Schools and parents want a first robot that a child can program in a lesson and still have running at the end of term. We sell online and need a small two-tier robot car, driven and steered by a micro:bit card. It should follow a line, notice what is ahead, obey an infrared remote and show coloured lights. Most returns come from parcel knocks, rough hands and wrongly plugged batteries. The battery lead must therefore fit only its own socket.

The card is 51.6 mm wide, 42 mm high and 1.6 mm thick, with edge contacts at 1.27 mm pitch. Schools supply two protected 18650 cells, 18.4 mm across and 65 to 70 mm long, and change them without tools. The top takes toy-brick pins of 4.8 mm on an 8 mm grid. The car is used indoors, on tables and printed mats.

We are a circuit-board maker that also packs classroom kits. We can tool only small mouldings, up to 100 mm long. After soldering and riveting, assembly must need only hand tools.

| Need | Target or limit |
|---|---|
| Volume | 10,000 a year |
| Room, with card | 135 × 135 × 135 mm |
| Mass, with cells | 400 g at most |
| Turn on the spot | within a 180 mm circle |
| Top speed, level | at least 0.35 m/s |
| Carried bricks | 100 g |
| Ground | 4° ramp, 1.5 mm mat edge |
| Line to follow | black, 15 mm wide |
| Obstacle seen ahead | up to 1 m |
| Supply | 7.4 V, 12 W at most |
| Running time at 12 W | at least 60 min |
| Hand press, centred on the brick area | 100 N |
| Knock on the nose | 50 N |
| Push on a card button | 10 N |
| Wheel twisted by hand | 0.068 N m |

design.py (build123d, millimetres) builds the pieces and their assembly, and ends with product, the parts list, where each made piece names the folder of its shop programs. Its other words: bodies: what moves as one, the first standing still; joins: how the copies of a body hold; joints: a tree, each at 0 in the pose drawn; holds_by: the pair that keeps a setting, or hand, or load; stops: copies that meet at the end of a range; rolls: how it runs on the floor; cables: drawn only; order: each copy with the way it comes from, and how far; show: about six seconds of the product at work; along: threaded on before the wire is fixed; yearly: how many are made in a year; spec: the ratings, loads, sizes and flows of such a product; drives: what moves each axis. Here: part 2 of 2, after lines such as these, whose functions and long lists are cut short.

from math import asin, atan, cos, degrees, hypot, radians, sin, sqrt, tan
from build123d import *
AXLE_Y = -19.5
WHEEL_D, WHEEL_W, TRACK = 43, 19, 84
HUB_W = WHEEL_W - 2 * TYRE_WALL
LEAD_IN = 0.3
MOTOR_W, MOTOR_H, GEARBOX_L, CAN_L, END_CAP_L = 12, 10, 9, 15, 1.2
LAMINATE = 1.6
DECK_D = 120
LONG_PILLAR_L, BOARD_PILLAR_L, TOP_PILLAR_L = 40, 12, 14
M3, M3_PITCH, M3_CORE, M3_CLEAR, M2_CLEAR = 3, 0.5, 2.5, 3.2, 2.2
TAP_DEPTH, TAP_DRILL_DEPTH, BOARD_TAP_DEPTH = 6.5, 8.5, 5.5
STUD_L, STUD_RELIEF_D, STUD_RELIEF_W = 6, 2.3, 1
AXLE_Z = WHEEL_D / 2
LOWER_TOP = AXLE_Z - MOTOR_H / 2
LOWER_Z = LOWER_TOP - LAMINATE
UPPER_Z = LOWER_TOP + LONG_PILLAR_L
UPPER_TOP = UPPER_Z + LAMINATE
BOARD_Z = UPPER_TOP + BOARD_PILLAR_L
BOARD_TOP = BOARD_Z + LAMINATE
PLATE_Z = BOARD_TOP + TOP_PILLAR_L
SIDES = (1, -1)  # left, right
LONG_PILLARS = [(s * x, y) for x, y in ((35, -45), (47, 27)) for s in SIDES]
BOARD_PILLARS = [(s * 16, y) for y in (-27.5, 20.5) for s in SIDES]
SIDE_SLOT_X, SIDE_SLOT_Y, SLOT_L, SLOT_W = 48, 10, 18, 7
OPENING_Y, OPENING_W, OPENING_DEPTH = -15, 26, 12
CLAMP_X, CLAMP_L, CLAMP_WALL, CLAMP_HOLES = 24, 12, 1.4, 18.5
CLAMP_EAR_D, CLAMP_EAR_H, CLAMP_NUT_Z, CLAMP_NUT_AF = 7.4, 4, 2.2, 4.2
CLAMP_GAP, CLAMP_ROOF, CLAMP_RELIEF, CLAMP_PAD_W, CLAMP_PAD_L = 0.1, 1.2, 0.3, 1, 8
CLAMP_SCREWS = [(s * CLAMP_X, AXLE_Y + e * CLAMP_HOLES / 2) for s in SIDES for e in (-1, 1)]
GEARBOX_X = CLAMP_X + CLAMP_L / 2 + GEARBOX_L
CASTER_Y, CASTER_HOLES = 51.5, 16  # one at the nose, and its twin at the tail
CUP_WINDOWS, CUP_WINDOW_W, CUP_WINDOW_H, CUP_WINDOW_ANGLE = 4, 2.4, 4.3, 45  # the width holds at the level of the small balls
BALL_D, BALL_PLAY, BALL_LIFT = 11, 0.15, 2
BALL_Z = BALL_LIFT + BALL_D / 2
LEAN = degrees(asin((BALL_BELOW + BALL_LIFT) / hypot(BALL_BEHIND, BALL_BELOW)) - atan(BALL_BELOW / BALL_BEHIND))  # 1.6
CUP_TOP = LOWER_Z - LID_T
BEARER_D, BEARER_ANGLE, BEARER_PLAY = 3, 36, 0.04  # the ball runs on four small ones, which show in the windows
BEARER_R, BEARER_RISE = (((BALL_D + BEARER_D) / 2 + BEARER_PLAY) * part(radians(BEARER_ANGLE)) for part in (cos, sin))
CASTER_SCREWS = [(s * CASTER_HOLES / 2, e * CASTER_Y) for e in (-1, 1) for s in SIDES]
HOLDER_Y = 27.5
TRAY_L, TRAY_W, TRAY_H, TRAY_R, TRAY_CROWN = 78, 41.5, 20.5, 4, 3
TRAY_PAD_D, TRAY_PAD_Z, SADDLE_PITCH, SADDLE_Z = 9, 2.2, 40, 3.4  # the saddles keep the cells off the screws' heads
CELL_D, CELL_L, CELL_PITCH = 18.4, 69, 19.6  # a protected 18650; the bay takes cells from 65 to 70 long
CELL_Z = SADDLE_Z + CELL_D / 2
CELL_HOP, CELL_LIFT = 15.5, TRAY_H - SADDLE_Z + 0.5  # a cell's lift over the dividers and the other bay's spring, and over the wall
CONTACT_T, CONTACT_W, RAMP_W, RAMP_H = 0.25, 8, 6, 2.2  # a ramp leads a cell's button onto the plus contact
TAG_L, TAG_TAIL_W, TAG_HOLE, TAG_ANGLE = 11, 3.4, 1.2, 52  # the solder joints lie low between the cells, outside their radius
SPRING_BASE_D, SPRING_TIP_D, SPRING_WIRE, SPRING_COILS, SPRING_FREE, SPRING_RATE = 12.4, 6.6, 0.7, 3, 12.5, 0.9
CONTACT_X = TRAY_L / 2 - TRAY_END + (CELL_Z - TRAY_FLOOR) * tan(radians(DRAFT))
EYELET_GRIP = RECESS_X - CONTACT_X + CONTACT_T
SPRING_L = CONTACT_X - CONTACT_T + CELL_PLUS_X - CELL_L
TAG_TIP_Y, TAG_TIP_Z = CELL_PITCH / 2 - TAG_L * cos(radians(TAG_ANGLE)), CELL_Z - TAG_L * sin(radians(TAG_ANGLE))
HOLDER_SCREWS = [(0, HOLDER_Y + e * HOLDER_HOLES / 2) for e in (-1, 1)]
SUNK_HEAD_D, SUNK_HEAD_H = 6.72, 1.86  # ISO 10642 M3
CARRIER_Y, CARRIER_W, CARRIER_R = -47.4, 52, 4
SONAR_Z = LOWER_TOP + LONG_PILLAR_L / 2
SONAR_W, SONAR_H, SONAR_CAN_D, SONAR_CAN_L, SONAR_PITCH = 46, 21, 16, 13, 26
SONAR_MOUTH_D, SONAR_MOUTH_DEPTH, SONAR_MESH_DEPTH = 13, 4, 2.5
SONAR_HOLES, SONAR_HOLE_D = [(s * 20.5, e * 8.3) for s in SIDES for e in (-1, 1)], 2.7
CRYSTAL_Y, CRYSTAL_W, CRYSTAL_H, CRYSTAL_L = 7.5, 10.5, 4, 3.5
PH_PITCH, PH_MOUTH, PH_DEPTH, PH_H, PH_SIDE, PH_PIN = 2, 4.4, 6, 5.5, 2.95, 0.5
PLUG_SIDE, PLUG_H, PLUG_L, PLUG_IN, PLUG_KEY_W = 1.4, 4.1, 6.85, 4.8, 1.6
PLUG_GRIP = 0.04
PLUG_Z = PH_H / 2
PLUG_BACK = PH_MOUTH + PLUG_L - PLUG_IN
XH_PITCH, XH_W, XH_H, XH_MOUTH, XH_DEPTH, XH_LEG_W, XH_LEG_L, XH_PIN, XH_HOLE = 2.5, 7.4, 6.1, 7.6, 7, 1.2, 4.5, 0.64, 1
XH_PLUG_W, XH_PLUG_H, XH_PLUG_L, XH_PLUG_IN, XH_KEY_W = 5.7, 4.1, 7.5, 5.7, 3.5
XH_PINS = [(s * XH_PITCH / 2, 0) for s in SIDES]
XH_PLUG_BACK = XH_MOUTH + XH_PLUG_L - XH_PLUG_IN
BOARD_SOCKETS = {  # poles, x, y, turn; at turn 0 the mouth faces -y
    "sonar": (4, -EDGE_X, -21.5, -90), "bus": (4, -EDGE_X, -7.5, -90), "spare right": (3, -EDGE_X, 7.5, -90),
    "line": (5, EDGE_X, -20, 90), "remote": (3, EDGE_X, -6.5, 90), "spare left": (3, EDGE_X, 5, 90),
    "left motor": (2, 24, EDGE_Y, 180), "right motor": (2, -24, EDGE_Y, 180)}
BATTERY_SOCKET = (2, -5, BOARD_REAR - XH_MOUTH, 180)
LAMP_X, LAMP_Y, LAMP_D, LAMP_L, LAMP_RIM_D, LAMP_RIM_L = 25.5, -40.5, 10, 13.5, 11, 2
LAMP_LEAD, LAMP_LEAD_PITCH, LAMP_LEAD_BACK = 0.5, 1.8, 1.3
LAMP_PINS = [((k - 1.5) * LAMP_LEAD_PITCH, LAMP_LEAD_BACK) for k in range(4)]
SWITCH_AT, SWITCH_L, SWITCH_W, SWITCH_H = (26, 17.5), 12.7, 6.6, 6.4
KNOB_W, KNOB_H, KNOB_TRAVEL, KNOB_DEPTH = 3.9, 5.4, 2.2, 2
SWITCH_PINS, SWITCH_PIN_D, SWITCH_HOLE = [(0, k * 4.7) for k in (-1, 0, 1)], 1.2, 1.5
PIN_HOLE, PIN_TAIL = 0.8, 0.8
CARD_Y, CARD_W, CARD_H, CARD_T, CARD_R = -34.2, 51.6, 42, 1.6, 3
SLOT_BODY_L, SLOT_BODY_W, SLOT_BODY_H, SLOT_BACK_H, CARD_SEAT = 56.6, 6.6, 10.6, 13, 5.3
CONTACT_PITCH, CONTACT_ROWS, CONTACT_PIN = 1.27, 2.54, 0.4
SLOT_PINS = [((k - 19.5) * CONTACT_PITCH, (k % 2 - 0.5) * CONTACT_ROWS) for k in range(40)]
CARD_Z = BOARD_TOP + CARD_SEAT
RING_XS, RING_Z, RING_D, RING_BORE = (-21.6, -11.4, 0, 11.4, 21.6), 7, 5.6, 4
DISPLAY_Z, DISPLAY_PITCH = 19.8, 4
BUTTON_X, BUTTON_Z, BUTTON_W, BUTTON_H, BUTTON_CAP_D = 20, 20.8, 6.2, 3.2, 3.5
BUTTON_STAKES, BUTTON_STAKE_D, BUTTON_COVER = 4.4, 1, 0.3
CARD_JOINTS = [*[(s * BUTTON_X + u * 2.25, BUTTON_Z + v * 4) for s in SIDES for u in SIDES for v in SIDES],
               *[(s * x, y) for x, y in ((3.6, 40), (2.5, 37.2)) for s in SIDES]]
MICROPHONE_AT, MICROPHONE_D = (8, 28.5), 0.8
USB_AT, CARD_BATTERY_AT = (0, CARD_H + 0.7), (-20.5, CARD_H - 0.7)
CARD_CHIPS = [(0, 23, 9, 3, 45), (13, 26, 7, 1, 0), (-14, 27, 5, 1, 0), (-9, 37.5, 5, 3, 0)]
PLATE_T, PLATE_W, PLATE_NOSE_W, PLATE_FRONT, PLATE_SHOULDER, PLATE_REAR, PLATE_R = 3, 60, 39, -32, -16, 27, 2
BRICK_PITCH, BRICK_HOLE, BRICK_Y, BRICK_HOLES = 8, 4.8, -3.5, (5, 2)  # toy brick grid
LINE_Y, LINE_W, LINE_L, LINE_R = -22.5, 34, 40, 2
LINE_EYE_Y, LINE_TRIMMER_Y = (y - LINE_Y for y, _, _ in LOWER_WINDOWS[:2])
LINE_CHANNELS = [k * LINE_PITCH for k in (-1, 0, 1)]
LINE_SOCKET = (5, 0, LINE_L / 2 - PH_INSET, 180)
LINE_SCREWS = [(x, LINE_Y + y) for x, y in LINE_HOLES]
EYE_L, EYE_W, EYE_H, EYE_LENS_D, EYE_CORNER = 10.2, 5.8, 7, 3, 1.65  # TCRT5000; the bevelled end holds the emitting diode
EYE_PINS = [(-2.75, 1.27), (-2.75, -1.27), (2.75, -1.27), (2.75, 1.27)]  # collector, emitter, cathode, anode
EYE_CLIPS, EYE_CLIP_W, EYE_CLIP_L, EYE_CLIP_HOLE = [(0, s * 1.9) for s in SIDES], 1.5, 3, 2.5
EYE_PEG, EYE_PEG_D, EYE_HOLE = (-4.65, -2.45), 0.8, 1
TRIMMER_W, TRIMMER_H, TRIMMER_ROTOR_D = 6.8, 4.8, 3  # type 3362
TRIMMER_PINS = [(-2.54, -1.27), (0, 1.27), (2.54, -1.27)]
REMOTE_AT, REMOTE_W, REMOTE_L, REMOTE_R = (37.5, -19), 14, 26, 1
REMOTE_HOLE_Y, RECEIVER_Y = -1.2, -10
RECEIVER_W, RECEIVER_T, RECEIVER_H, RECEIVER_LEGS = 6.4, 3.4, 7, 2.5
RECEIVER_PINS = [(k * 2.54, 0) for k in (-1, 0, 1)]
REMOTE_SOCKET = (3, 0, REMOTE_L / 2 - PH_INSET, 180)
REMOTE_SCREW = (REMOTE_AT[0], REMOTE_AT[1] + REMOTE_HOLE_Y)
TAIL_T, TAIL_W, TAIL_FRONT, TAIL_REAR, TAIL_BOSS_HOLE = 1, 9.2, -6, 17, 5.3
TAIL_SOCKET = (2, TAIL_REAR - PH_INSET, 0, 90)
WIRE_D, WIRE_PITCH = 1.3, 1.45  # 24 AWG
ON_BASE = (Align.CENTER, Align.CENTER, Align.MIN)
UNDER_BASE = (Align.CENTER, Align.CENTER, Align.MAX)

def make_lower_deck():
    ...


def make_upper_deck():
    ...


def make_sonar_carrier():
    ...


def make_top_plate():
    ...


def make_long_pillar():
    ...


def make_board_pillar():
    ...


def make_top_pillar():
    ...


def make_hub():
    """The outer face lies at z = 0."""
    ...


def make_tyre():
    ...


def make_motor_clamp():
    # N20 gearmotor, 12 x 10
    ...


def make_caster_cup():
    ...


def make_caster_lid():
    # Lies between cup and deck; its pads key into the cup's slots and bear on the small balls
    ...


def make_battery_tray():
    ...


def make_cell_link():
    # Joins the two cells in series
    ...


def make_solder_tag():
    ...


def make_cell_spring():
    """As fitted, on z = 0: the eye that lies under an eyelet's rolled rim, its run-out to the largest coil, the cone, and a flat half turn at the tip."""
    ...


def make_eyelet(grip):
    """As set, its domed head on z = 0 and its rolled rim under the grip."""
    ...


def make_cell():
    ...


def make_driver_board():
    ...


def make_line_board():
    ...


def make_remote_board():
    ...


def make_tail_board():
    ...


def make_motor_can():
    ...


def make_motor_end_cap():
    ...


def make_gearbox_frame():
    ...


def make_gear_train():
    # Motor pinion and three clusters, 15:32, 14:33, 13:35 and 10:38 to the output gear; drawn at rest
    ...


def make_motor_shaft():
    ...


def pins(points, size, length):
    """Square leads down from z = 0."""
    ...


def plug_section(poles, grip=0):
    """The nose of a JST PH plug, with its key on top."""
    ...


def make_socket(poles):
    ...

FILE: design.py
def make_plug(poles):
    """Drawn where it sits in its socket."""
    with BuildPart() as plug:
        extrude(plug_section(poles, PLUG_GRIP).moved(Pos(Y=PLUG_IN)), amount=PLUG_L, dir=(0, -1, 0))
        chamfer(plug.edges().group_by(Axis.Y)[-1].filter_by(Axis.Z).group_by(SortBy.LENGTH)[-1], LEAD_IN)
        with Locations((0, 0.4 - PLUG_BACK, PLUG_Z)):
            Box((poles - 1) * PH_PITCH + 2 * PLUG_SIDE + 1, 0.8, PLUG_H + 0.4)
        with GridLocations(PH_PITCH, 0, poles, 1), Locations((0, -1.2, PLUG_Z)):
            Box(PH_PIN + 0.1, 4, PH_PIN + 0.1, mode=Mode.SUBTRACT)
    return plug.part


def battery_plug_section(grip=0):
    """The nose of a JST XH plug, with its key on top."""
    with BuildSketch(Plane.XZ.offset(XH_MOUTH), mode=Mode.PRIVATE) as section:
        with Locations((0, XH_H / 2)):
            Rectangle(XH_PLUG_W + grip, XH_PLUG_H + grip)
            Rectangle(XH_KEY_W, XH_H / 2, align=(Align.CENTER, Align.MIN))
    return section.sketch


def make_battery_socket():
    with BuildPart() as socket:
        with Locations((0, XH_DEPTH / 2 - XH_MOUTH)):
            Box(XH_W, XH_DEPTH, XH_H, align=ON_BASE)
        with Locations((0, XH_DEPTH - XH_MOUTH + XH_LEG_L / 2)), GridLocations(XH_W - XH_LEG_W, 0, 2, 1):
            Box(XH_LEG_W, XH_LEG_L, XH_H / 2, align=ON_BASE)
        extrude(battery_plug_section(), amount=XH_PLUG_IN, dir=(0, 1, 0), mode=Mode.SUBTRACT)
        with Locations((0, 0, XH_H / 2)):
            with Locations(*[(x, XH_PIN / 2) for x, _ in XH_PINS]):
                Box(XH_PIN, XH_PLUG_IN, XH_PIN, align=(Align.CENTER, Align.MAX, Align.CENTER))
            add(pins(XH_PINS, XH_PIN, XH_H / 2 + LAMINATE + PIN_TAIL))
    return socket.part


def make_battery_plug():
    """Drawn where it sits in its socket."""
    with BuildPart() as plug:
        extrude(battery_plug_section(PLUG_GRIP).moved(Pos(Y=XH_PLUG_IN)), amount=XH_PLUG_L, dir=(0, -1, 0))
        chamfer(plug.edges().group_by(Axis.Y)[-1].filter_by(Axis.Z).group_by(SortBy.LENGTH)[-1], LEAD_IN)
        with Locations((0, 0.4 - XH_PLUG_BACK, XH_H / 2)):
            Box(XH_W - 0.1, 0.8, XH_PLUG_H + 0.4)
        with Locations(*[(x, 0, XH_H / 2) for x, _ in XH_PINS]):
            Box(XH_PIN + 0.1, XH_PLUG_IN, XH_PIN + 0.1, align=(Align.CENTER, Align.MAX, Align.CENTER), mode=Mode.SUBTRACT)
    return plug.part


def make_card_socket():
    with BuildPart() as socket:
        Box(SLOT_BODY_L, SLOT_BODY_W, SLOT_BODY_H, align=ON_BASE)
        with Locations((0, SLOT_BODY_W / 2, 0)):
            Box(SLOT_BODY_L, 2, SLOT_BACK_H, align=(Align.CENTER, Align.MAX, Align.MIN))
        # micro:bit edge, 51.6 x 1.6, with a lead-in
        with Locations((0, 0, CARD_SEAT)):
            Box(CARD_W + 0.2, CARD_T - PLUG_GRIP, SLOT_BACK_H, align=ON_BASE, mode=Mode.SUBTRACT)
        with BuildSketch(Plane.XY.offset(SLOT_BODY_H)):
            Rectangle(CARD_W + 0.8, CARD_T + 0.8)
        extrude(amount=-0.8, taper=30, mode=Mode.SUBTRACT)
        add(pins(SLOT_PINS, CONTACT_PIN, LAMINATE + PIN_TAIL))
    return socket.part


def make_headlight():
    """Lies on its rim, looking to -y, on four bent leads."""
    height = LAMP_RIM_D / 2
    with BuildPart() as lamp:
        with BuildSketch(Plane.XY.offset(height)):
            with BuildLine():
                dome = CenterArc((0, LAMP_D / 2 - LAMP_L), LAMP_D / 2, 0, -90)
                Polyline(dome @ 1, (0, 0), (height, 0), (height, -LAMP_RIM_L), (LAMP_D / 2, -LAMP_RIM_L), dome @ 0)
            make_face()
        revolve(axis=Axis((0, 0, height), (0, 1, 0)))
        with Locations(*[(x, (y + LAMP_LEAD / 2) / 2, height) for x, y in LAMP_PINS]):
            Box(LAMP_LEAD, LAMP_LEAD_BACK + LAMP_LEAD / 2, LAMP_LEAD)
        with Locations((0, 0, height)):
            add(pins(LAMP_PINS, LAMP_LEAD, height + LAMINATE + PIN_TAIL))
    return lamp.part


def make_switch_body():
    with BuildPart() as body:
        Box(SWITCH_W, SWITCH_L, SWITCH_H, align=ON_BASE)
        with Locations((0, 0, SWITCH_H)):
            Box(KNOB_W + 0.2, KNOB_W + KNOB_TRAVEL, KNOB_DEPTH, align=UNDER_BASE, mode=Mode.SUBTRACT)
        with Locations((0, 0, SWITCH_H - 0.6)):
            Box(KNOB_W + 1.4, KNOB_W + KNOB_TRAVEL + 3.2, KNOB_DEPTH - 0.6, align=UNDER_BASE, mode=Mode.SUBTRACT)
        with Locations(*SWITCH_PINS):
            Cylinder(SWITCH_PIN_D / 2, LAMINATE + PIN_TAIL, align=UNDER_BASE)
    return body.part


def make_switch_knob():
    with BuildPart() as knob:
        with Locations((0, 0, SWITCH_H - KNOB_DEPTH + 0.05)):
            Box(KNOB_W, KNOB_W, KNOB_H + KNOB_DEPTH, align=ON_BASE)
            Box(KNOB_W + 1.3, KNOB_W + 3, KNOB_DEPTH - 0.7, align=ON_BASE)
        chamfer(knob.edges().group_by(Axis.Z)[-1], 0.3)
    return knob.part


def make_line_eye():
    with BuildPart() as eye:
        Box(EYE_L, EYE_W, EYE_H - 1.5, align=ON_BASE)
        chamfer(eye.edges().filter_by(Axis.Z).group_by(Axis.X)[-1], EYE_CORNER)
        Box(1, EYE_W, EYE_H, align=ON_BASE)
        with GridLocations(EYE_L / 2 - 0.6, 0, 2, 1), Locations((0, 0, EYE_H - 1.8)):
            Sphere(EYE_LENS_D / 2)
        add(pins(EYE_PINS, CONTACT_PIN, LAMINATE + PIN_TAIL))
        add(pins(EYE_CLIPS, EYE_CLIP_W, EYE_CLIP_L))  # without their barbs
        with Locations(EYE_PEG):
            Cylinder(EYE_PEG_D / 2, 1, align=UNDER_BASE)
    return eye.part


def make_trimmer():
    with BuildPart() as trimmer:
        Box(TRIMMER_W, TRIMMER_W, TRIMMER_H, align=ON_BASE)
        with Locations((0, 0, TRIMMER_H)):
            Hole(TRIMMER_ROTOR_D / 2, 0.3)
            with PolarLocations(0, 2, angular_range=180):
                Box(2.4, 0.6, 1.2, align=UNDER_BASE, mode=Mode.SUBTRACT)
        add(pins(TRIMMER_PINS, CONTACT_PIN, LAMINATE + PIN_TAIL))
    return trimmer.part


def make_receiver():
    with BuildPart() as receiver:
        with Locations((0, 0, RECEIVER_LEGS)):
            Box(RECEIVER_W, RECEIVER_T, RECEIVER_H, align=ON_BASE)
            add(pins(RECEIVER_PINS, CONTACT_PIN, RECEIVER_LEGS + LAMINATE + PIN_TAIL))
        with Locations((0, -RECEIVER_T / 2 + 0.3, RECEIVER_LEGS + RECEIVER_H / 2 + 0.5)):
            Sphere(2.2)
    return receiver.part


# ---------------------------------------------------------------- bought: ultrasonic module, looking along +z from its board's face

def make_sonar_board():
    with BuildPart() as board:
        with BuildSketch():
            RectangleRounded(SONAR_W, SONAR_H, 1)
        extrude(amount=-LAMINATE)
        with Locations(*SONAR_HOLES):
            Hole(SONAR_HOLE_D / 2)
        with Locations((0, 0, -LAMINATE)), GridLocations(SONAR_PITCH, 0, 2, 1):
            Box(4, 8.7, 1.5, align=UNDER_BASE)
    return board.part


def make_sonar_can():
    with BuildPart() as can:
        Cylinder(SONAR_CAN_D / 2, SONAR_CAN_L, align=ON_BASE)
        fillet(can.edges().group_by(Axis.Z)[-1], 0.6)
        with Locations((0, 0, SONAR_CAN_L)):
            Hole(SONAR_MOUTH_D / 2, SONAR_MOUTH_DEPTH)
    return can.part


def make_sonar_mesh():
    """The black liner and gauze in a can's mouth, with the cone behind."""
    with BuildPart() as mesh:
        with Locations((0, 0, SONAR_CAN_L - SONAR_MOUTH_DEPTH)):
            Cylinder(SONAR_MOUTH_D / 2, SONAR_MOUTH_DEPTH - 0.3, align=ON_BASE)
        with Locations((0, 0, SONAR_CAN_L)):
            Hole(SONAR_MOUTH_D / 2 - 0.4, SONAR_MESH_DEPTH)
        with Locations((0, 0, SONAR_CAN_L - SONAR_MESH_DEPTH)):
            Cone(1, 3.5, 0.8, align=UNDER_BASE, mode=Mode.SUBTRACT)
    return mesh.part


def make_sonar_crystal():
    with BuildPart() as crystal:
        with BuildSketch():
            SlotOverall(CRYSTAL_W, CRYSTAL_H)
        extrude(amount=CRYSTAL_L)
        fillet(crystal.edges().group_by(Axis.Z)[-1], 0.5)
    return crystal.part


# ---------------------------------------------------------------- bought: micro:bit, its display side at z = 0, its edge on the x axis

def make_card():
    with BuildPart() as card:
        with BuildSketch() as plan:
            Rectangle(CARD_W, CARD_H, align=(Align.CENTER, Align.MIN))
            fillet(plan.vertices().group_by(Axis.Y)[-1], CARD_R)
            chamfer(plan.vertices().group_by(Axis.Y)[0], 0.8)
        extrude(amount=-CARD_T)
        with Locations(*[(x, RING_Z) for x in RING_XS]):
            Hole(RING_D / 2)
        with Locations(MICROPHONE_AT):
            Hole(MICROPHONE_D / 2)
        for x, y, size, height, turn in CARD_CHIPS:
            with Locations((x, y, -CARD_T)):
                Box(size, size, height, rotation=(0, 0, turn), align=UNDER_BASE)
    return card.part


def make_card_ring():
    with BuildPart() as ring:
        Cylinder(RING_D / 2, CARD_T, align=UNDER_BASE)
        Hole(RING_BORE / 2)
    return ring.part


def make_card_lamp():
    with BuildPart() as lamp:
        Box(1.1, 2.2, 0.7, align=ON_BASE)
    return lamp.part


def make_card_joint():
    with BuildPart() as joint:
        with BuildSketch():
            SlotOverall(1.4, 0.8, rotation=90)
        extrude(amount=0.3)
    return joint.part


def make_card_button():
    with BuildPart() as button:
        Box(BUTTON_W, BUTTON_W, BUTTON_H - BUTTON_COVER, align=ON_BASE)
        Cylinder(BUTTON_CAP_D / 2, BUTTON_H + 1, align=ON_BASE)
        with GridLocations(BUTTON_STAKES, BUTTON_STAKES, 2, 2):
            Cylinder(BUTTON_STAKE_D / 2, BUTTON_H + 0.2, align=ON_BASE)
    return button.part


def make_card_button_cover():
    with BuildPart() as cover:
        with BuildSketch(Plane.XY.offset(BUTTON_H - BUTTON_COVER)):
            Rectangle(BUTTON_W, BUTTON_W)
            Circle(BUTTON_CAP_D / 2 + 0.1, mode=Mode.SUBTRACT)
            with GridLocations(BUTTON_STAKES, BUTTON_STAKES, 2, 2):
                Circle(BUTTON_STAKE_D / 2, mode=Mode.SUBTRACT)
        extrude(amount=BUTTON_COVER)
    return cover.part


def make_card_usb():
    """Micro-USB B socket, its mouth toward +y."""
    with BuildPart() as usb:
        Box(7.5, 5.5, 2.6, align=(Align.CENTER, Align.MAX, Align.MAX))
        with Locations((0, 0, -1.3)):
            Box(6.9, 7, 1.85, mode=Mode.SUBTRACT)
    return usb.part


def make_card_battery_socket():
    with BuildPart() as socket:
        Box(7.9, 6, 5.5, align=(Align.CENTER, Align.MAX, Align.MAX))
        with Locations((0, 0, -2.75)):
            Box(5.4, 9.6, 4.1, mode=Mode.SUBTRACT)
    return socket.part


# ---------------------------------------------------------------- bought: fasteners and balls

def make_pan_screw(d, length, head_d, head_h, point=None):
    """ISO 7045, or a tapping screw with a point of that length."""
    tip, run = (0.15, point) if point else (0.38 * d, 0.12 * d)
    with BuildPart() as screw:
        with BuildSketch(Plane.XZ):
            with BuildLine():
                dome = ThreePointArc((head_d / 2, 0.42 * head_h), (0.43 * head_d, 0.78 * head_h), (0.28 * head_d, head_h))
                Polyline(dome @ 1, (0, head_h), (0, -length), (tip, -length), (d / 2, run - length), (d / 2, 0), (head_d / 2, 0), dome @ 0)
            make_face()
        revolve(axis=Axis.Z)
        with Locations((0, 0, head_h)), PolarLocations(0, 2, angular_range=180):
            Box(0.5 * head_d, 0.22 * d, 0.55 * head_h, align=UNDER_BASE, mode=Mode.SUBTRACT)
    return screw.part


def make_sunk_screw(length):
    """ISO 10642 M3."""
    with BuildPart() as screw:
        with BuildSketch(Plane.XZ):
            Polygon((0, 0), (0, -length), (1.2, -length), (M3 / 2, 0.3 - length), (M3 / 2, -SUNK_HEAD_H), (SUNK_HEAD_D / 2, 0), align=None)
        revolve(axis=Axis.Z)
        with BuildSketch():
            RegularPolygon(1, 6, major_radius=False)
        extrude(amount=-1.3, mode=Mode.SUBTRACT)
    return screw.part


def make_nut(d, across, height):
    """ISO 4032."""
    corner = across / sqrt(3) + 0.05
    rise = 0.14 * height
    with BuildPart() as nut:
        with BuildSketch():
            RegularPolygon(across / 2, 6, major_radius=False)
        extrude(amount=height)
        with BuildSketch(Plane.XZ):
            Polygon((d / 2, 0), (across / 2 - 0.05, 0), (corner, rise), (corner, height - rise), (across / 2 - 0.05, height), (d / 2, height), align=None)
        revolve(axis=Axis.Z, mode=Mode.INTERSECT)
    return nut.part


def make_ball(d):
    with BuildPart() as ball:
        Sphere(d / 2)
    return ball.part


# ---------------------------------------------------------------- where the units sit

def frame(origin, x_dir, z_dir):
    return Plane(origin, x_dir=x_dir, z_dir=z_dir).location


def seat(socket, z=LAMINATE):
    """A socket's place on its board."""
    _, x, y, turn = socket
    return Pos(x, y, z) * Rot(Z=turn)


FLIP = Rot(Y=180)
REST = Pos(0, AXLE_Y, AXLE_Z) * Rot(X=-LEAN) * Pos(0, -AXLE_Y, -AXLE_Z)
MOTORS = [frame((s * GEARBOX_X, AXLE_Y, AXLE_Z), (0, 1, 0), (s, 0, 0)) for s in SIDES]
TYRES = [motor * Pos(Z=TRACK / 2 - GEARBOX_X) for motor in MOTORS]
TAILS = [motor * Pos(Z=-GEARBOX_L - CAN_L) * Rot(X=180) for motor in MOTORS]
CASTERS = [Pos(0, e * CASTER_Y, CUP_TOP) for e in (-1, 1)]
BEARERS = [Rot(Z=CUP_WINDOW_ANGLE + 360 * k / CUP_WINDOWS) * Pos(BEARER_R, 0, BALL_Z + BEARER_RISE - CUP_TOP) for k in range(CUP_WINDOWS)]
HOLDER = Pos(0, HOLDER_Y, LOWER_TOP)
# The holder's four poles, each looking into the tray: front left, rear left, front right, rear right
POLES = [HOLDER * frame((s * CONTACT_X, e * CELL_PITCH / 2, CELL_Z), (0, -e, 0), (-s, 0, 0)) for s in SIDES for e in (-1, 1)]
SONAR = frame((0, CARRIER_Y + LAMINATE / 2, SONAR_Z), (1, 0, 0), (0, -1, 0))
LINE = Pos(0, LINE_Y, LOWER_Z) * FLIP
REMOTE = Pos(*REMOTE_AT, UPPER_TOP)
CARD = frame((0, CARD_Y - CARD_T / 2, CARD_Z), (1, 0, 0), (0, -1, 0))
SWITCH = Pos(*SWITCH_AT, BOARD_TOP)
PORT = {name: seat(socket, BOARD_TOP) for name, socket in BOARD_SOCKETS.items()}
PORT["battery"] = seat(BATTERY_SOCKET, BOARD_TOP)
PORT["left tail"], PORT["right tail"] = (tail * seat(TAIL_SOCKET, TAIL_T) for tail in TAILS)
PORT["line sensor"] = LINE * seat(LINE_SOCKET)
PORT["remote receiver"] = REMOTE * seat(REMOTE_SOCKET)
PORT["sonar module"] = SONAR * Pos(0, 0, -LAMINATE) * Rot(X=180)
PORTS = {2: ("left motor", "right motor", "left tail", "right tail"), 3: ("remote", "remote receiver", "spare left", "spare right"),
         4: ("sonar", "sonar module", "bus"), 5: ("line", "line sensor")}


if __name__ == "__main__":
    long_pillar, board_pillar, top_pillar = make_long_pillar(), make_board_pillar(), make_top_pillar()
    hub, tyre, clamp, tail_board = make_hub(), make_tyre(), make_motor_clamp(), make_tail_board()
    can, end_cap, gearbox, gears, shaft = make_motor_can(), make_motor_end_cap(), make_gearbox_frame(), make_gear_train(), make_motor_shaft()
    cup, lid, ball, bearer = make_caster_cup(), make_caster_lid(), make_ball(BALL_D), make_ball(BEARER_D)
    tag, spring, cell = make_solder_tag(), make_cell_spring(), make_cell()
    eyelet, spring_eyelet = make_eyelet(EYELET_GRIP), make_eyelet(EYELET_GRIP + SPRING_WIRE)
    socket, plug = ({poles: make(poles) for poles in PORTS} for make in (make_socket, make_plug))
    headlight, eye, trimmer, sonar_can, sonar_mesh = make_headlight(), make_line_eye(), make_trimmer(), make_sonar_can(), make_sonar_mesh()
    ring, lamp, button, cover, joint = make_card_ring(), make_card_lamp(), make_card_button(), make_card_button_cover(), make_card_joint()
    m3x6, m3x8, sunk = make_pan_screw(3, 6, 5.6, 2.4), make_pan_screw(3, 8, 5.6, 2.4), make_sunk_screw(8)
    m2x12, m25x6, tapping = make_pan_screw(2, 12, 4, 1.6), make_pan_screw(2.5, 6, 5, 2.1), make_pan_screw(1.7, 8, 3.2, 1.4, 1.35)
    m3_nut, m25_nut, m2_nut = make_nut(3, 5.5, 2.4), make_nut(2.5, 5, 2), make_nut(2, 4, 1.6)

    assembly = Compound(children=[
        REST * Pos(Z=LOWER_Z) * make_lower_deck(),  # Lower deck-1
        REST * Pos(Z=UPPER_Z) * make_upper_deck(),  # Upper deck-1
        REST * Pos(Z=PLATE_Z) * make_top_plate(),  # Top plate-1
        *[REST * Pos(x, y, LOWER_TOP) * long_pillar for x, y in LONG_PILLARS],  # Long pillar
        *[REST * Pos(x, y, UPPER_TOP) * board_pillar for x, y in BOARD_PILLARS],  # Board pillar
        *[REST * Pos(x, y, BOARD_TOP) * Rot(Z=30) * top_pillar for x, y in BOARD_PILLARS],  # Top pillar
        *[REST * Pos(x, y, LOWER_Z) * FLIP * m3x6 for x, y in LONG_PILLARS],  # Screw M3x6
        *[REST * Pos(x, y, UPPER_TOP) * m3x6 for x, y in LONG_PILLARS],  # Screw M3x6
        *[REST * Pos(x, y, UPPER_Z) * FLIP * m3x6 for x, y in BOARD_PILLARS],  # Screw M3x6
        *[REST * Pos(x, y, LOWER_Z - LAMINATE) * FLIP * m3x6 for x, y in LINE_SCREWS],  # Screw M3x6
        REST * Pos(*REMOTE_SCREW, UPPER_TOP + LAMINATE) * m3x6,  # Screw M3x6-15
        *[REST * Pos(x, y, PLATE_Z + PLATE_T) * m3x8 for x, y in BOARD_PILLARS],  # Screw M3x8
        *[REST * Pos(x, y, LOWER_TOP) * Rot(Z=30) * m3_nut for x, y in LINE_SCREWS],  # Nut M3
        *[REST * Pos(x, y, LOWER_Z) * FLIP * m3_nut for x, y in HOLDER_SCREWS],  # Nut M3
        REST * Pos(*REMOTE_SCREW, UPPER_Z) * FLIP * m3_nut,  # Nut M3-5
        *[REST * motor * can for motor in MOTORS],  # Motor can
        *[REST * motor * end_cap for motor in MOTORS],  # Motor end cap
        *[REST * motor * gearbox for motor in MOTORS],  # Gearbox frame
        *[REST * motor * gears for motor in MOTORS],  # Gear train
        *[REST * motor * shaft for motor in MOTORS],  # Motor shaft
        *[REST * tail * tail_board for tail in TAILS],  # Tail board
        *[REST * Pos(s * CLAMP_X, AXLE_Y, LOWER_TOP + CLAMP_GAP) * Rot(Z=90 - 90 * s) * clamp for s in SIDES],  # Motor clamp
        *[REST * Pos(x, y, LOWER_Z) * FLIP * m2x12 for x, y in CLAMP_SCREWS],  # Screw M2x12
        *[REST * Pos(x, y, LOWER_TOP + CLAMP_GAP + CLAMP_NUT_Z) * m2_nut for x, y in CLAMP_SCREWS],  # Nut M2
        *[REST * place * Pos(Z=HUB_W / 2) * hub for place in TYRES],  # Hub
        *[REST * place * tyre for place in TYRES],  # Tyre
        *[REST * place * cup for place in CASTERS],  # Caster cup
        *[REST * place * lid for place in CASTERS],  # Caster lid
        *[REST * place * Pos(Z=BALL_Z - CUP_TOP) * ball for place in CASTERS],  # Caster ball
        *[REST * place * slot * bearer for place in CASTERS for slot in BEARERS],  # Small ball
        *[REST * Pos(x, y, LOWER_TOP) * tapping for x, y in CASTER_SCREWS],  # Caster screw
        REST * HOLDER * make_battery_tray(),  # Battery tray-1
        REST * POLES[0] * Pos(X=CELL_PITCH / 2) * make_cell_link(),  # Cell link-1
        *[REST * pole * Rot(Z=e * TAG_ANGLE) * tag for pole, e in zip(POLES[2:], (-1, 1))],  # Solder tag
        *[REST * pole * Pos(Z=CONTACT_T) * eyelet for pole in POLES[1:3]],  # Eyelet
        *[REST * pole * Pos(Z=CONTACT_T - EYELET_GRIP) * FLIP * spring_eyelet for pole in POLES[::3]],  # Spring eyelet
        *[REST * pole * Pos(Z=CONTACT_T) * spring for pole in POLES[::3]],  # Cell spring
        *[REST * pole * Pos(Z=CONTACT_T + SPRING_L) * cell for pole in POLES[::3]],  # Cell
        *[REST * Pos(x, y, LOWER_TOP + TRAY_PAD_Z) * sunk for x, y in HOLDER_SCREWS],  # Holder screw
        REST * SONAR * make_sonar_carrier(),  # Sonar carrier-1
        REST * SONAR * make_sonar_board(),  # Sonar board-1
        *[REST * SONAR * Pos(X=s * SONAR_PITCH / 2) * sonar_can for s in SIDES],  # Sonar can
        *[REST * SONAR * Pos(X=s * SONAR_PITCH / 2) * sonar_mesh for s in SIDES],  # Sonar gauze
        REST * SONAR * Pos(Y=CRYSTAL_Y) * make_sonar_crystal(),  # Sonar crystal-1
        REST * PORT["sonar module"] * socket[4],  # Sonar socket-1
        *[REST * SONAR * Pos(x, y, LAMINATE) * m25x6 for x, y in SONAR_HOLES],  # Sonar screw
        *[REST * SONAR * Pos(x, y, -LAMINATE) * FLIP * m25_nut for x, y in SONAR_HOLES],  # Sonar nut
        REST * LINE * make_line_board(),  # Line board-1
        *[REST * LINE * Pos(x, LINE_EYE_Y, LAMINATE) * eye for x in LINE_CHANNELS],  # Line eye
        *[REST * LINE * Pos(x, LINE_TRIMMER_Y, LAMINATE) * trimmer for x in LINE_CHANNELS],  # Trimmer
        REST * REMOTE * make_remote_board(),  # Remote board-1
        REST * REMOTE * Pos(0, RECEIVER_Y, LAMINATE) * make_receiver(),  # Infrared receiver-1
        REST * Pos(Z=BOARD_Z) * make_driver_board(),  # Driver board-1
        REST * Pos(0, CARD_Y, BOARD_TOP) * make_card_socket(),  # Card socket-1
        *[REST * Pos(s * LAMP_X, LAMP_Y, BOARD_TOP) * headlight for s in SIDES],  # Headlight
        REST * SWITCH * make_switch_body(),  # Switch body-1
        REST * SWITCH * Pos(Y=-KNOB_TRAVEL / 2) * make_switch_knob(),  # Switch knob-1
        *[REST * PORT[name] * socket[2] for name in PORTS[2]],  # Socket 2P
        *[REST * PORT[name] * socket[3] for name in PORTS[3]],  # Socket 3P
        *[REST * PORT[name] * socket[4] for name in PORTS[4][::2]],  # Socket 4P
        *[REST * PORT[name] * socket[5] for name in PORTS[5]],  # Socket 5P
        REST * PORT["battery"] * make_battery_socket(),  # Battery socket-1
        REST * PORT["battery"] * make_battery_plug(),  # Battery plug-1
        *[REST * PORT[name] * plug[2] for name in PORTS[2]],  # Plug 2P
        *[REST * PORT[name] * plug[3] for name in PORTS[3][:2]],  # Plug 3P
        *[REST * PORT[name] * plug[4] for name in PORTS[4][:2]],  # Plug 4P
        *[REST * PORT[name] * plug[5] for name in PORTS[5]],  # Plug 5P
        REST * CARD * make_card(),  # Card-1
        *[REST * CARD * Pos(x, RING_Z) * ring for x in RING_XS],  # Card ring
        *[REST * CARD * Pos(Y=DISPLAY_Z) * place * lamp for place in GridLocations(DISPLAY_PITCH, DISPLAY_PITCH, 5, 5)],  # Card lamp
        *[REST * CARD * Pos(s * BUTTON_X, BUTTON_Z) * button for s in SIDES],  # Card button
        *[REST * CARD * Pos(s * BUTTON_X, BUTTON_Z) * cover for s in SIDES],  # Card button cover
        *[REST * CARD * Pos(x, y) * joint for x, y in CARD_JOINTS],  # Card solder joint
        REST * CARD * Pos(*USB_AT, -CARD_T) * make_card_usb(),  # Card USB socket-1
        REST * CARD * Pos(*CARD_BATTERY_AT, -CARD_T) * make_card_battery_socket(),  # Card battery socket-1
    ])


# ---------------------------------------------------------------- leads

def copies(piece, *numbers):
    """Names of copies: copies("Hub", 2) gives the first two, copies("Nut", 3, 4) the third to the fourth."""
    first, last = numbers if len(numbers) == 2 else (1, numbers[0])
    return [f"{piece}-{k}" for k in range(first, last + 1)]


def spot(*point):
    """Where a point of the level car lies at rest."""
    return [round(v, 4) for v in (REST * Pos(*point)).position]


def heading(way):
    """The same for a direction or a move."""
    return [round(v, 6) for v in Vector(way).rotate(Axis.X, -LEAN)]


def at_plug(port, way, across):
    """A lead's station at the back of a plug: way 1 leaves it, -1 enters it."""
    back, height, pitch = (XH_PLUG_BACK, XH_H / 2, XH_PITCH) if port == "battery" else (PLUG_BACK, PLUG_Z, PH_PITCH)
    point = (PORT[port] * Pos(0, -back, height)).position
    return tuple(point), tuple((point - (PORT[port] * Pos(Z=height)).position).normalized() * way), across, pitch


def lead(colours, *stations):
    """Wires side by side through stations: point, direction, the way across the lead and, if wider, their pitch."""
    wires = []
    for k, colour in enumerate(colours):
        through = []
        for point, direction, across, *pitch in stations:
            shift = Vector(across).normalized() * (k - (len(colours) - 1) / 2) * (pitch[0] if pitch else WIRE_PITCH)
            through.append(["chassis", spot(*Vector(point) + shift), heading(Vector(direction).normalized())])
        wires.append({"d": WIRE_D, "finish": f"{colour} plastic", "through": through})
    return wires


X, Y, UP = (1, 0, 0), (0, 1, 0), (0, 0, 1)
BACK, AHEAD, LEFT, RIGHT, DOWN = Y, (0, -1, 0), X, (-1, 0, 0), (0, 0, -1)
DECK_MID = UPPER_Z + LAMINATE / 2
PLUG_LEVEL, TAG_LEVEL = BOARD_TOP + PLUG_Z, LOWER_TOP + TAG_TIP_Z

# Each lead between two boards joins pin 1 to pin 1; red is the supply's plus or the motor's, black the minus
LEADS = [
    *lead(("red", "black"),
          ((-CONTACT_X, HOLDER_Y, TAG_LEVEL), RIGHT, Y, 2 * TAG_TIP_Y), ((-TRAY_L / 2, HOLDER_Y, TAG_LEVEL), RIGHT, Y, 2 * TAG_TIP_Y),
          ((-43, 33, 24.5), (0, 1, 0.85), Y, 2 * TAG_TIP_Y), ((-42, 40, 36), UP, Y, 2.5), ((-41.5, 31, 48), (0, -1, 0.5), (0, 0.5, 1)),
          ((-44, 19.5, 50.5), (-0.5, -1, 0.3), (0.5, 0.3, 1)), ((-SIDE_SLOT_X, 15, DECK_MID), UP, (1, 0.6, 0)),
          ((-44, 22, 63.5), (0.5, 1, 0), (0.5, -0.3, -1)), ((-33, 39, 63.5), (1, 0.7, 0.2), (-0.1, 0.4, -1)),
          ((-18, 45, 65), (1, 0.1, 0.2), (0, 1, 0), 1.8), ((-6, 43.5, 70), (0.3, -0.4, 1), (-0.8, 0.7, 0.5), 1.8), at_plug("battery", -1, RIGHT)),
    *[wire for s, hand, colours in ((-1, "right", ("red", "black")), (1, "left", ("black", "red"))) for wire in lead(
        colours, at_plug(f"{hand} tail", 1, UP), ((s * 11, 4, 28), UP, (-s * 0.6, -1, 0)), ((s * 12, 4, 38), (s * 0.3, 0, 1), AHEAD),
        ((s * 27, 6, 45.5), (s, 0.1, 0.15), AHEAD), ((s * SIDE_SLOT_X, 9, DECK_MID), UP, AHEAD), ((s * 42, 17, 66), (-s * 0.6, 1, 0.1), (0, -0.2, 1)),
        ((s * 32, 33, 64), (-s * 0.6, 1, 0), (s * 0.5, 0.3, 1)), ((s * 25, 41, 69.5), (-s * 0.2, 0, 1), (s, -0.4, 0)), at_plug(f"{hand} motor", -1, (s, 0, 0)))],
    *lead(("blue", "green", "yellow", "red", "black"),
          at_plug("line sensor", 1, X), ((0, 5, LOWER_TOP), UP, X), ((0, 2, 34), (0, -0.4, 1), X), ((4, -13, 49), (0, -0.5, 1), (1, 0.5, 0.2)),
          ((6, OPENING_Y, DECK_MID), (0.2, 0, 1), (0.3, 1, 0)), ((17, -18, 64.5), (1, -0.2, 0), Y), ((39, -20, 64.5), LEFT, Y),
          ((44, -20, 69.5), UP, Y), ((39, -20, PLUG_LEVEL), RIGHT, Y), at_plug("line", -1, Y)),
    *lead(("red", "green", "blue", "black"),
          at_plug("sonar module", 1, X), ((-2, -33, 50.5), (-0.2, 1, 0), X), ((-6, OPENING_Y, DECK_MID), (-0.1, 0.3, 1), (1, -0.8, 0.3), 1.8),
          ((-19, -17, 65), (-1, -0.25, 0), AHEAD, 1.6), ((-38, -21.5, 63.5), RIGHT, AHEAD), ((-44, -21.5, 68.5), UP, AHEAD), at_plug("sonar", -1, AHEAD)),
    *lead(("black", "red", "yellow"),
          at_plug("remote receiver", 1, RIGHT), ((44, 4, 66), (1, 0.2, 0.4), (-0.4, 0.9, 0.6), 1.6), ((51, -1, 71), (0, -1, 0.5), (0.2, 0.45, 0.9), 1.6),
          ((43, -6.5, PLUG_LEVEL), RIGHT, (0, 1, 0.6), 1.6), at_plug("remote", -1, Y)),
]


def put(names, way=UP, travel=40):
    return {"put": [names] if isinstance(names, str) else names, "from": heading(way), "travel": travel}


def along(names, *moves):
    return {"put": names, "path": [heading(move) for move in moves]}


def into_tray(names, inward, reach=1):
    """Lowered into the battery tray, and then moved to its end wall."""
    return along(names, Vector(inward) * reach, (0, 0, TRAY_H))


def first(*names):
    return {"put": list(names)}


def group(name, *steps):
    return {"group": name, "steps": list(steps)}


def made(folder, material, finish, **more):
    return {"folder": folder, "material": material, "finish": finish, **more}


def bought(name, material, finish, grams, **more):
    return {"bought": name, "material": material, "finish": finish, "grams": grams, **more}


def m3_thread(male, z0, z1):
    return {"male": male, "d": M3, "pitch": M3_PITCH, "from": [0, 0, z0], "to": [0, 0, z1]}


GEARMOTOR = "N20 gear motor 6 V 0.36 A, 50:1, 250 rpm"
SONAR_UNIT = "ultrasonic module 5 V 15 mA, HC-SR04 circuit, 46 x 21 with a PH socket and M2.5 holes"
MICROBIT = "BBC micro:bit V2 controller card 3.3 V"
SLIDE_SWITCH = "slide switch SS-12D10 30 V 2 A"
MOTOR_PARTS = ("Motor can", "Motor end cap", "Gearbox frame", "Gear train", "Motor shaft")
SONAR_PARTS = ["Sonar board-1", *copies("Sonar can", 2), *copies("Sonar gauze", 2), "Sonar crystal-1", "Sonar socket-1"]
CARD_PARTS = ["Card-1", *copies("Card ring", 5), *copies("Card lamp", 25), *copies("Card button", 2), *copies("Card button cover", 2),
              *copies("Card solder joint", len(CARD_JOINTS)), "Card USB socket-1", "Card battery socket-1"]
DRIVER_PARTS = ["Card socket-1", *copies("Headlight", 2), "Battery socket-1", *copies("Socket 2P", 2), "Socket 3P-1", *copies("Socket 3P", 3, 4),
                *copies("Socket 4P", 2), "Socket 5P-1"]
LINE_PARTS = [*copies("Line eye", 3), *copies("Trimmer", 3), "Socket 5P-2"]
EYELETS = ["Spring eyelet-1", "Eyelet-1", "Eyelet-2", "Spring eyelet-2"]  # in the order of the poles
REMOTE_PARTS = ["Infrared receiver-1", "Socket 3P-2"]
HANDS = ((1, "left", LEFT, RIGHT), (2, "right", RIGHT, LEFT))  # copy, name, outward, inward
ENDS = ((1, "front"), (2, "rear"))

product = {
    "name": "Two-deck micro:bit turtle car",
    "yearly": 10000,
    "pieces": {
        "Lower deck": made("lower_deck", "FR4", "black plastic"),
        "Upper deck": made("upper_deck", "FR4", "black plastic"),
        "Sonar carrier": made("sonar_carrier", "FR4", "black plastic"),
        "Top plate": made("top_plate", "acrylic", "black plastic"),
        "Long pillar": made("long_pillar", "brass C360", "brass"),
        "Board pillar": made("board_pillar", "brass C360", "brass",
                             threads=[m3_thread(False, 0, BOARD_TAP_DEPTH), m3_thread(False, BOARD_PILLAR_L, BOARD_PILLAR_L - BOARD_TAP_DEPTH)]),
        "Top pillar": made("top_pillar", "brass C360", "brass",
                           threads=[m3_thread(True, -STUD_RELIEF_W, -STUD_L), m3_thread(False, TOP_PILLAR_L, TOP_PILLAR_L - TAP_DEPTH)]),
        "Hub": made("hub", "ABS", "#f6c81e plastic"),
        "Tyre": made("tyre", "rubber NR", "black rubber"),
        "Motor clamp": made("motor_clamp", "ABS", "white plastic"),
        "Caster cup": made("caster_cup", "acetal (POM)", "white plastic"),
        "Caster lid": made("caster_lid", "acetal (POM)", "white plastic"),
        "Battery tray": made("battery_tray", "ABS", "black plastic"),
        "Cell link": made("cell_link", "brass C260", "nickel"),
        "Solder tag": made("solder_tag", "brass C260", "nickel"),
        "Driver board": made("driver_board", "FR4", "white plastic"),
        "Line board": made("line_board", "FR4", "black plastic"),
        "Remote board": made("remote_board", "FR4", "black plastic"),
        "Tail board": made("tail_board", "FR4", "black plastic"),
        "Motor can": bought(GEARMOTOR, "steel", "zinc steel", 6),
        "Motor end cap": bought(GEARMOTOR, "PA6", "black plastic", 0.3),
        "Gearbox frame": bought(GEARMOTOR, "brass", "brass", 2.6),
        "Gear train": bought(GEARMOTOR, "steel", "steel", 0.4),
        "Motor shaft": bought(GEARMOTOR, "steel", "steel", 0.7),
        "Caster ball": {"bought": f"BALL {BALL_D}", "finish": "stainless steel"},
        "Small ball": {"bought": f"BALL {BEARER_D}", "finish": "stainless steel"},
        "Cell": bought("18650 lithium cell 3.7 V 2200 mAh, protected", "steel", "#a81c1c plastic", 46),
        "Cell spring": bought(f"conical battery contact spring with riveting eye, {SPRING_BASE_D} to {SPRING_TIP_D} across, wire {SPRING_WIRE}, "
                              f"free length {SPRING_FREE}, {SPRING_RATE} N/mm, nickel-plated", "spring steel", "nickel", 0.4),
        "Eyelet": bought("contact eyelet 3 x 3, domed head 5.8, nickel-plated brass", "brass", "nickel", 0.15, set=True),
        "Spring eyelet": bought("contact eyelet 3 x 4, domed head 5.8, nickel-plated brass", "brass", "nickel", 0.17, set=True),
        "Sonar board": bought(SONAR_UNIT, "FR4", "#1d4f9c paint", 3.4),
        "Sonar can": bought(SONAR_UNIT, "aluminium", "aluminium", 2),
        "Sonar gauze": bought(SONAR_UNIT, "ABS", "#2a2a2a plastic", 0.2),
        "Sonar crystal": bought(SONAR_UNIT, "steel", "nickel", 0.5),
        "Sonar socket": bought(SONAR_UNIT, "PA6", "#efe6cf plastic", 0.4),
        "Card": bought(MICROBIT, "FR4", "#1c1c1e paint", 7),
        "Card ring": bought(MICROBIT, "copper", "gold", 0.02),
        "Card lamp": bought(MICROBIT, "PC", "#ff5a6e plastic", 0.004),
        "Card button": bought(MICROBIT, "PA6", "black plastic", 0.2),
        "Card button cover": bought(MICROBIT, "steel", "nickel", 0.05),
        "Card solder joint": bought(MICROBIT, "copper", "nickel", 0.002),
        "Card USB socket": bought(MICROBIT, "steel", "nickel", 0.3),
        "Card battery socket": bought(MICROBIT, "PA6", "#efe6cf plastic", 0.3),
        "Card socket": bought("micro:bit edge socket, 40 ways at 1.27 mm, upright", "PBT-GF30", "black plastic", 5),
        "Headlight": bought("RGB LED 10 mm diffused, common anode, 20 mA", "PC", "white plastic", 1.1),
        "Switch body": bought(SLIDE_SWITCH, "steel", "nickel", 1.4),
        "Switch knob": bought(SLIDE_SWITCH, "PA6", "black plastic", 0.15),
        "Line eye": bought("reflective infrared sensor TCRT5000", "PC", "black plastic", 0.3),
        "Trimmer": bought("trimmer 3362 10k", "PBT-GF30", "#1f6fd0 plastic", 0.4),
        "Infrared receiver": bought("infrared receiver TSOP38238, 38 kHz, 3.3 V", "PC", "black plastic", 0.3),
        "Battery socket": bought("JST XH socket S2B-XH-A-1 3 A", "PA6", "#efe6cf plastic", 0.3),
        "Battery plug": bought("JST XH plug XHP-2 3 A", "PA6", "white plastic", 0.2),
        **{f"Socket {n}P": bought(f"JST PH socket S{n}B-PH-SM4-TB 2 A", "PA6", "#efe6cf plastic", 0.1 * n) for n in PORTS},
        **{f"Plug {n}P": bought(f"JST PH plug PHR-{n} 2 A", "PA6", "white plastic", 0.06 * n) for n in PORTS},
        "Screw M3x6": {"bought": "ISO7045 M3x6"},
        "Screw M3x8": {"bought": "ISO7045 M3x8"},
        "Screw M2x12": {"bought": "ISO7045 M2x12"},
        "Sonar screw": {"bought": "ISO7045 M2.5x6"},
        "Holder screw": {"bought": "ISO10642 M3x8", "finish": "zinc steel"},
        "Caster screw": {"bought": "TAPPING 1.7x8"},
        "Nut M3": {"bought": "ISO4032 M3"},
        "Nut M2": {"bought": "ISO4032 M2"},
        "Sonar nut": {"bought": "ISO4032 M2.5"},
    },
    "bodies": {
        "chassis": ["Lower deck-1"],
        **{f"{hand} wheel": [f"Motor shaft-{k}", f"Hub-{k}", f"Tyre-{k}"] for k, hand, _, _ in HANDS},
        **{f"{end} ball": [f"Caster ball-{k}"] for k, end in ENDS},
        "knob": ["Switch knob-1"],
    },
    "joins": [
        *[[f"Hub-{k}", f"Motor shaft-{k}", "press"] for k in (1, 2)],
        *[[f"Tyre-{k}", f"Hub-{k}", "press"] for k in (1, 2)],  # stretched over the hub
        *[[f"Tail board-{k}", f"Motor end cap-{k}", "solder"] for k in (1, 2)],
        *[[f"Socket 2P-{k + 2}", f"Tail board-{k}", "solder"] for k in (1, 2)],
        *[[eyelet, held, "stake"] for eyelet, contact in zip(EYELETS, ["Cell link-1"] * 2 + copies("Solder tag", 2)) for held in (contact, "Battery tray-1")],
        *[[f"Spring eyelet-{k}", f"Cell spring-{k}", "stake"] for k in (1, 2)],  # put in from outside, and rolled over the spring's eye
        *[[cell, "Battery tray-1", "snap"] for cell in copies("Cell", 2)],
        *[[part, "Driver board-1", "solder"] for part in (*DRIVER_PARTS, "Switch body-1")],
        *[[part, "Line board-1", "solder"] for part in LINE_PARTS],
        *[[part, "Remote board-1", "solder"] for part in REMOTE_PARTS],
        # The plugs are held by their friction locks and the card by sprung contacts; all pull out by hand
        *[[f"Plug {n}P-{k}", f"Socket {n}P-{k}", "press"] for n, count in ((2, 4), (3, 2), (4, 1), (5, 2)) for k in range(1, count + 1)],
        ["Plug 4P-2", "Sonar socket-1", "press"], ["Battery plug-1", "Battery socket-1", "press"],
        ["Card-1", "Card socket-1", "press"],
        *[[part, "Card-1", "solder"] for part in (*copies("Card lamp", 25), *copies("Card button", 2), *copies("Card solder joint", len(CARD_JOINTS)),
                                                    "Card USB socket-1", "Card battery socket-1")],
        *[[f"Card button cover-{k}", f"Card button-{k}", "stake"] for k in (1, 2)],
    ],
    "joints": [
        *[{"name": f"{hand} wheel", "type": "hinge", "on": "chassis", "moves": f"{hand} wheel", "at": [s * GEARBOX_X, AXLE_Y, AXLE_Z], "axis": [1, 0, 0]}
          for s, hand in zip(SIDES, ("left", "right"))],
        *[{"name": f"{end} ball", "type": "ball", "on": "chassis", "moves": f"{end} ball", "at": spot(0, e * CASTER_Y, BALL_Z), "axis": [1, 0, 0]}
          for e, end in ((-1, "front"), (1, "rear"))],
        {"name": "power switch", "type": "slide", "on": "chassis", "moves": "knob", "at": spot(*SWITCH_AT, BOARD_TOP + SWITCH_H), "axis": heading(BACK),
         "range": [0, KNOB_TRAVEL], "holds_by": ["Switch knob-1", "Switch body-1"]},  # 0 is on; its detent is inside
    ],
    "stops": [{"joint": "power switch", "at": at, "between": ["Switch knob-1", "Switch body-1"]} for at in (0, KNOB_TRAVEL)],
    # At the 5 V rail, less the bridge's drop, the gearmotor stalls at 0.039 N m (0.049 at 6 V) and runs free at 200 rpm, or 0.45 m/s
    "drives": [{"joint": f"{hand} wheel", "by": [f"Gearbox frame-{k}", f"Motor shaft-{k}"], "rated": 0.012, "peak": 0.039, "speed": 1200, "brake": False}
               for k, hand, _, _ in HANDS],
    # The car runs on its tyres and the rear ball; the front ball rides clear, and meets the floor only at an edge, a ramp or a hard stop.
    "rolls": {"along": [0, -1, 0], "wheels": [["left wheel", "Tyre-1"], ["right wheel", "Tyre-2"], ["rear ball.turn", "Caster ball-2"]]},
    # Rails
    #   Battery, 7.4 V (6 to 9), 1.5 A fuse: two protected 18650 cells in series, battery lead with the car's only XH plug, fuse, reverse diode, power switch.
    #     The switch is the stop: it cuts every rail, and only the card runs on if its USB lead is in.
    #   5 V, 2 A: AP63205 step-down converter. Feeds the motor bridge (2 x 0.3 A stalled), buzzer, ultrasonic module and bus socket.
    #   4.3 V, 0.3 A: a diode's drop under the 5 V rail. Feeds the headlights (PCA9685) and the four RGB pixels (P8).
    #   3.3 V, 0.8 A: AMS1117 from the 5 V rail. Feeds the PCA9685, the bridge's logic, the line sensor and the remote receiver.
    #   3.1 V, 0.3 A: a BAT60A Schottky diode from the 3.3 V rail. Feeds the card, and keeps the card's USB supply out of the car.
    # Loads and inputs
    #   Left and right motor: TB6612 channels A and B, set by the PCA9685 on the card's I2C bus; a two-wire lead each. No brakes, no encoders.
    #   Ultrasonic module: trigger P1, echo P2 through a divider; four-wire lead.
    #   Bus socket, free: the card's I2C through two BSS138 level shifters; 5 V and ground lie as on the ultrasonic socket, whose plug fits it.
    #   Line sensor: P14, P15, P16; five-wire lead.
    #   Remote receiver: P11; three-wire lead.
    "cables": LEADS,
    "order": [
        first("Lower deck-1"),
        group("line sensor", first("Line board-1"), put(LINE_PARTS, DOWN)),
        put("@line sensor", DOWN), put(copies("Screw M3x6", 13, 14), DOWN), put(copies("Nut M3", 2)),
        *[step for k, end in ENDS for step in (
            group(f"{end} caster", first(f"Caster cup-{k}"), put(f"Caster ball-{k}"), put(copies("Small ball", CUP_WINDOWS * (k - 1) + 1, CUP_WINDOWS * k)),
                  put(f"Caster lid-{k}")), put(f"@{end} caster", DOWN))],
        put(copies("Caster screw", 4)),
        *[step for k, hand, outward, inward in HANDS for step in (
            group(f"{hand} motor", first(f"Tail board-{k}"), put(f"Socket 2P-{k + 2}", inward), put([f"{part}-{k}" for part in MOTOR_PARTS], outward)),
            put(f"@{hand} motor"))],
        put(copies("Motor clamp", 2)), put(copies("Nut M2", 4)), put(copies("Screw M2x12", 4), DOWN),
        *[step for k, hand, outward, inward in HANDS for step in (
            group(f"{hand} wheel", first(f"Hub-{k}"), put(f"Tyre-{k}", inward)), put(f"@{hand} wheel", outward))],
        put([*copies("Plug 2P", 3, 4), "Plug 5P-2"], BACK, 8),
        # The battery lead is threaded through the tray's wall and soldered to the tags before they are riveted in
        group("holder", first("Battery tray-1"), into_tray(["Cell link-1"], RIGHT), into_tray(copies("Solder tag", 2), LEFT),
              into_tray(["Eyelet-1"], RIGHT, 4), into_tray(["Eyelet-2"], LEFT, 4), into_tray(["Cell spring-1"], RIGHT), into_tray(["Cell spring-2"], LEFT),
              put("Spring eyelet-1", LEFT, 8), put("Spring eyelet-2", RIGHT, 8)),
        put("@holder"), put(copies("Holder screw", 2)), put(copies("Nut M3", 3, 4), DOWN),
        put(copies("Long pillar", 4)), put(copies("Screw M3x6", 4), DOWN),
        group("sonar", first("Sonar carrier-1"), put(SONAR_PARTS, BACK), put(copies("Sonar screw", 4), AHEAD), put(copies("Sonar nut", 4), BACK), put("Plug 4P-2")),
        put("@sonar"),
        group("remote receiver", first("Remote board-1"), put(REMOTE_PARTS), put("Plug 3P-2", BACK)),
        # Each top pillar is held by its flats, and a nut driver runs the board pillar onto its stud from below, where the card socket isn't in the way
        group("driver", first("Driver board-1"), put(DRIVER_PARTS), put(["Switch body-1", "Switch knob-1"]),
              put(copies("Top pillar", 4)), put(copies("Board pillar", 4), DOWN)),
        group("upper deck", first("Upper deck-1"), put("@remote receiver"), put("Screw M3x6-15"), put("Nut M3-5", DOWN),
              put("@driver"), put(copies("Screw M3x6", 9, 12), DOWN)),
        put("@upper deck"), put(copies("Screw M3x6", 5, 8)),
        put([*copies("Plug 2P", 2), "Battery plug-1"], BACK), put(["Plug 3P-1", "Plug 5P-1"], LEFT), put("Plug 4P-1", RIGHT),
        put("Top plate-1"), put(copies("Screw M3x8", 4)),
        put(CARD_PARTS),
        # The cells go in last and are changed the same way: over the tray's rear wall, the front one by way of the rear bay
        along(["Cell-1"], (0, 0, CELL_HOP), (0, CELL_PITCH, 0), (0, 0, CELL_LIFT - CELL_HOP), (0, TRAY_W, 0)),
        along(["Cell-2"], (0, 0, CELL_LIFT), (0, TRAY_W, 0)),
    ],
    "show": [
        {"light": True, "seconds": 0.5},
        {"move": {"roll": 220}, "seconds": 2},
        {"move": {"roll": 100}, "seconds": 1.2},
        {"move": {"roll": 260}, "seconds": 1.5},
        {"move": {"power switch": KNOB_TRAVEL}, "seconds": 0.5},
        {"light": False, "seconds": 0.3},
    ],
    "spec": {
        "size": [DECK_D, DECK_D, CARD_Z + CARD_H],
        "grams": 350,
        "volts": 7.4,
        "watts": 12,
        "loads": [{"on": "Top plate-1", "newtons": 100, "way": list(DOWN), "at": spot(0, BRICK_Y, PLATE_Z + PLATE_T)},
                  {"on": "Sonar can-1", "newtons": 50, "way": list(BACK), "at": spot(SONAR_PITCH / 2, CARRIER_Y + LAMINATE / 2 - SONAR_CAN_L, SONAR_Z)},
                  {"on": "Card-1", "newtons": 10, "way": list(BACK), "at": spot(BUTTON_X, CARD_Y, CARD_Z + BUTTON_Z)},
                  *[{"joint": f"{hand} wheel", "newton_metres": 0.068} for _, hand, _, _ in HANDS]],
    },
}
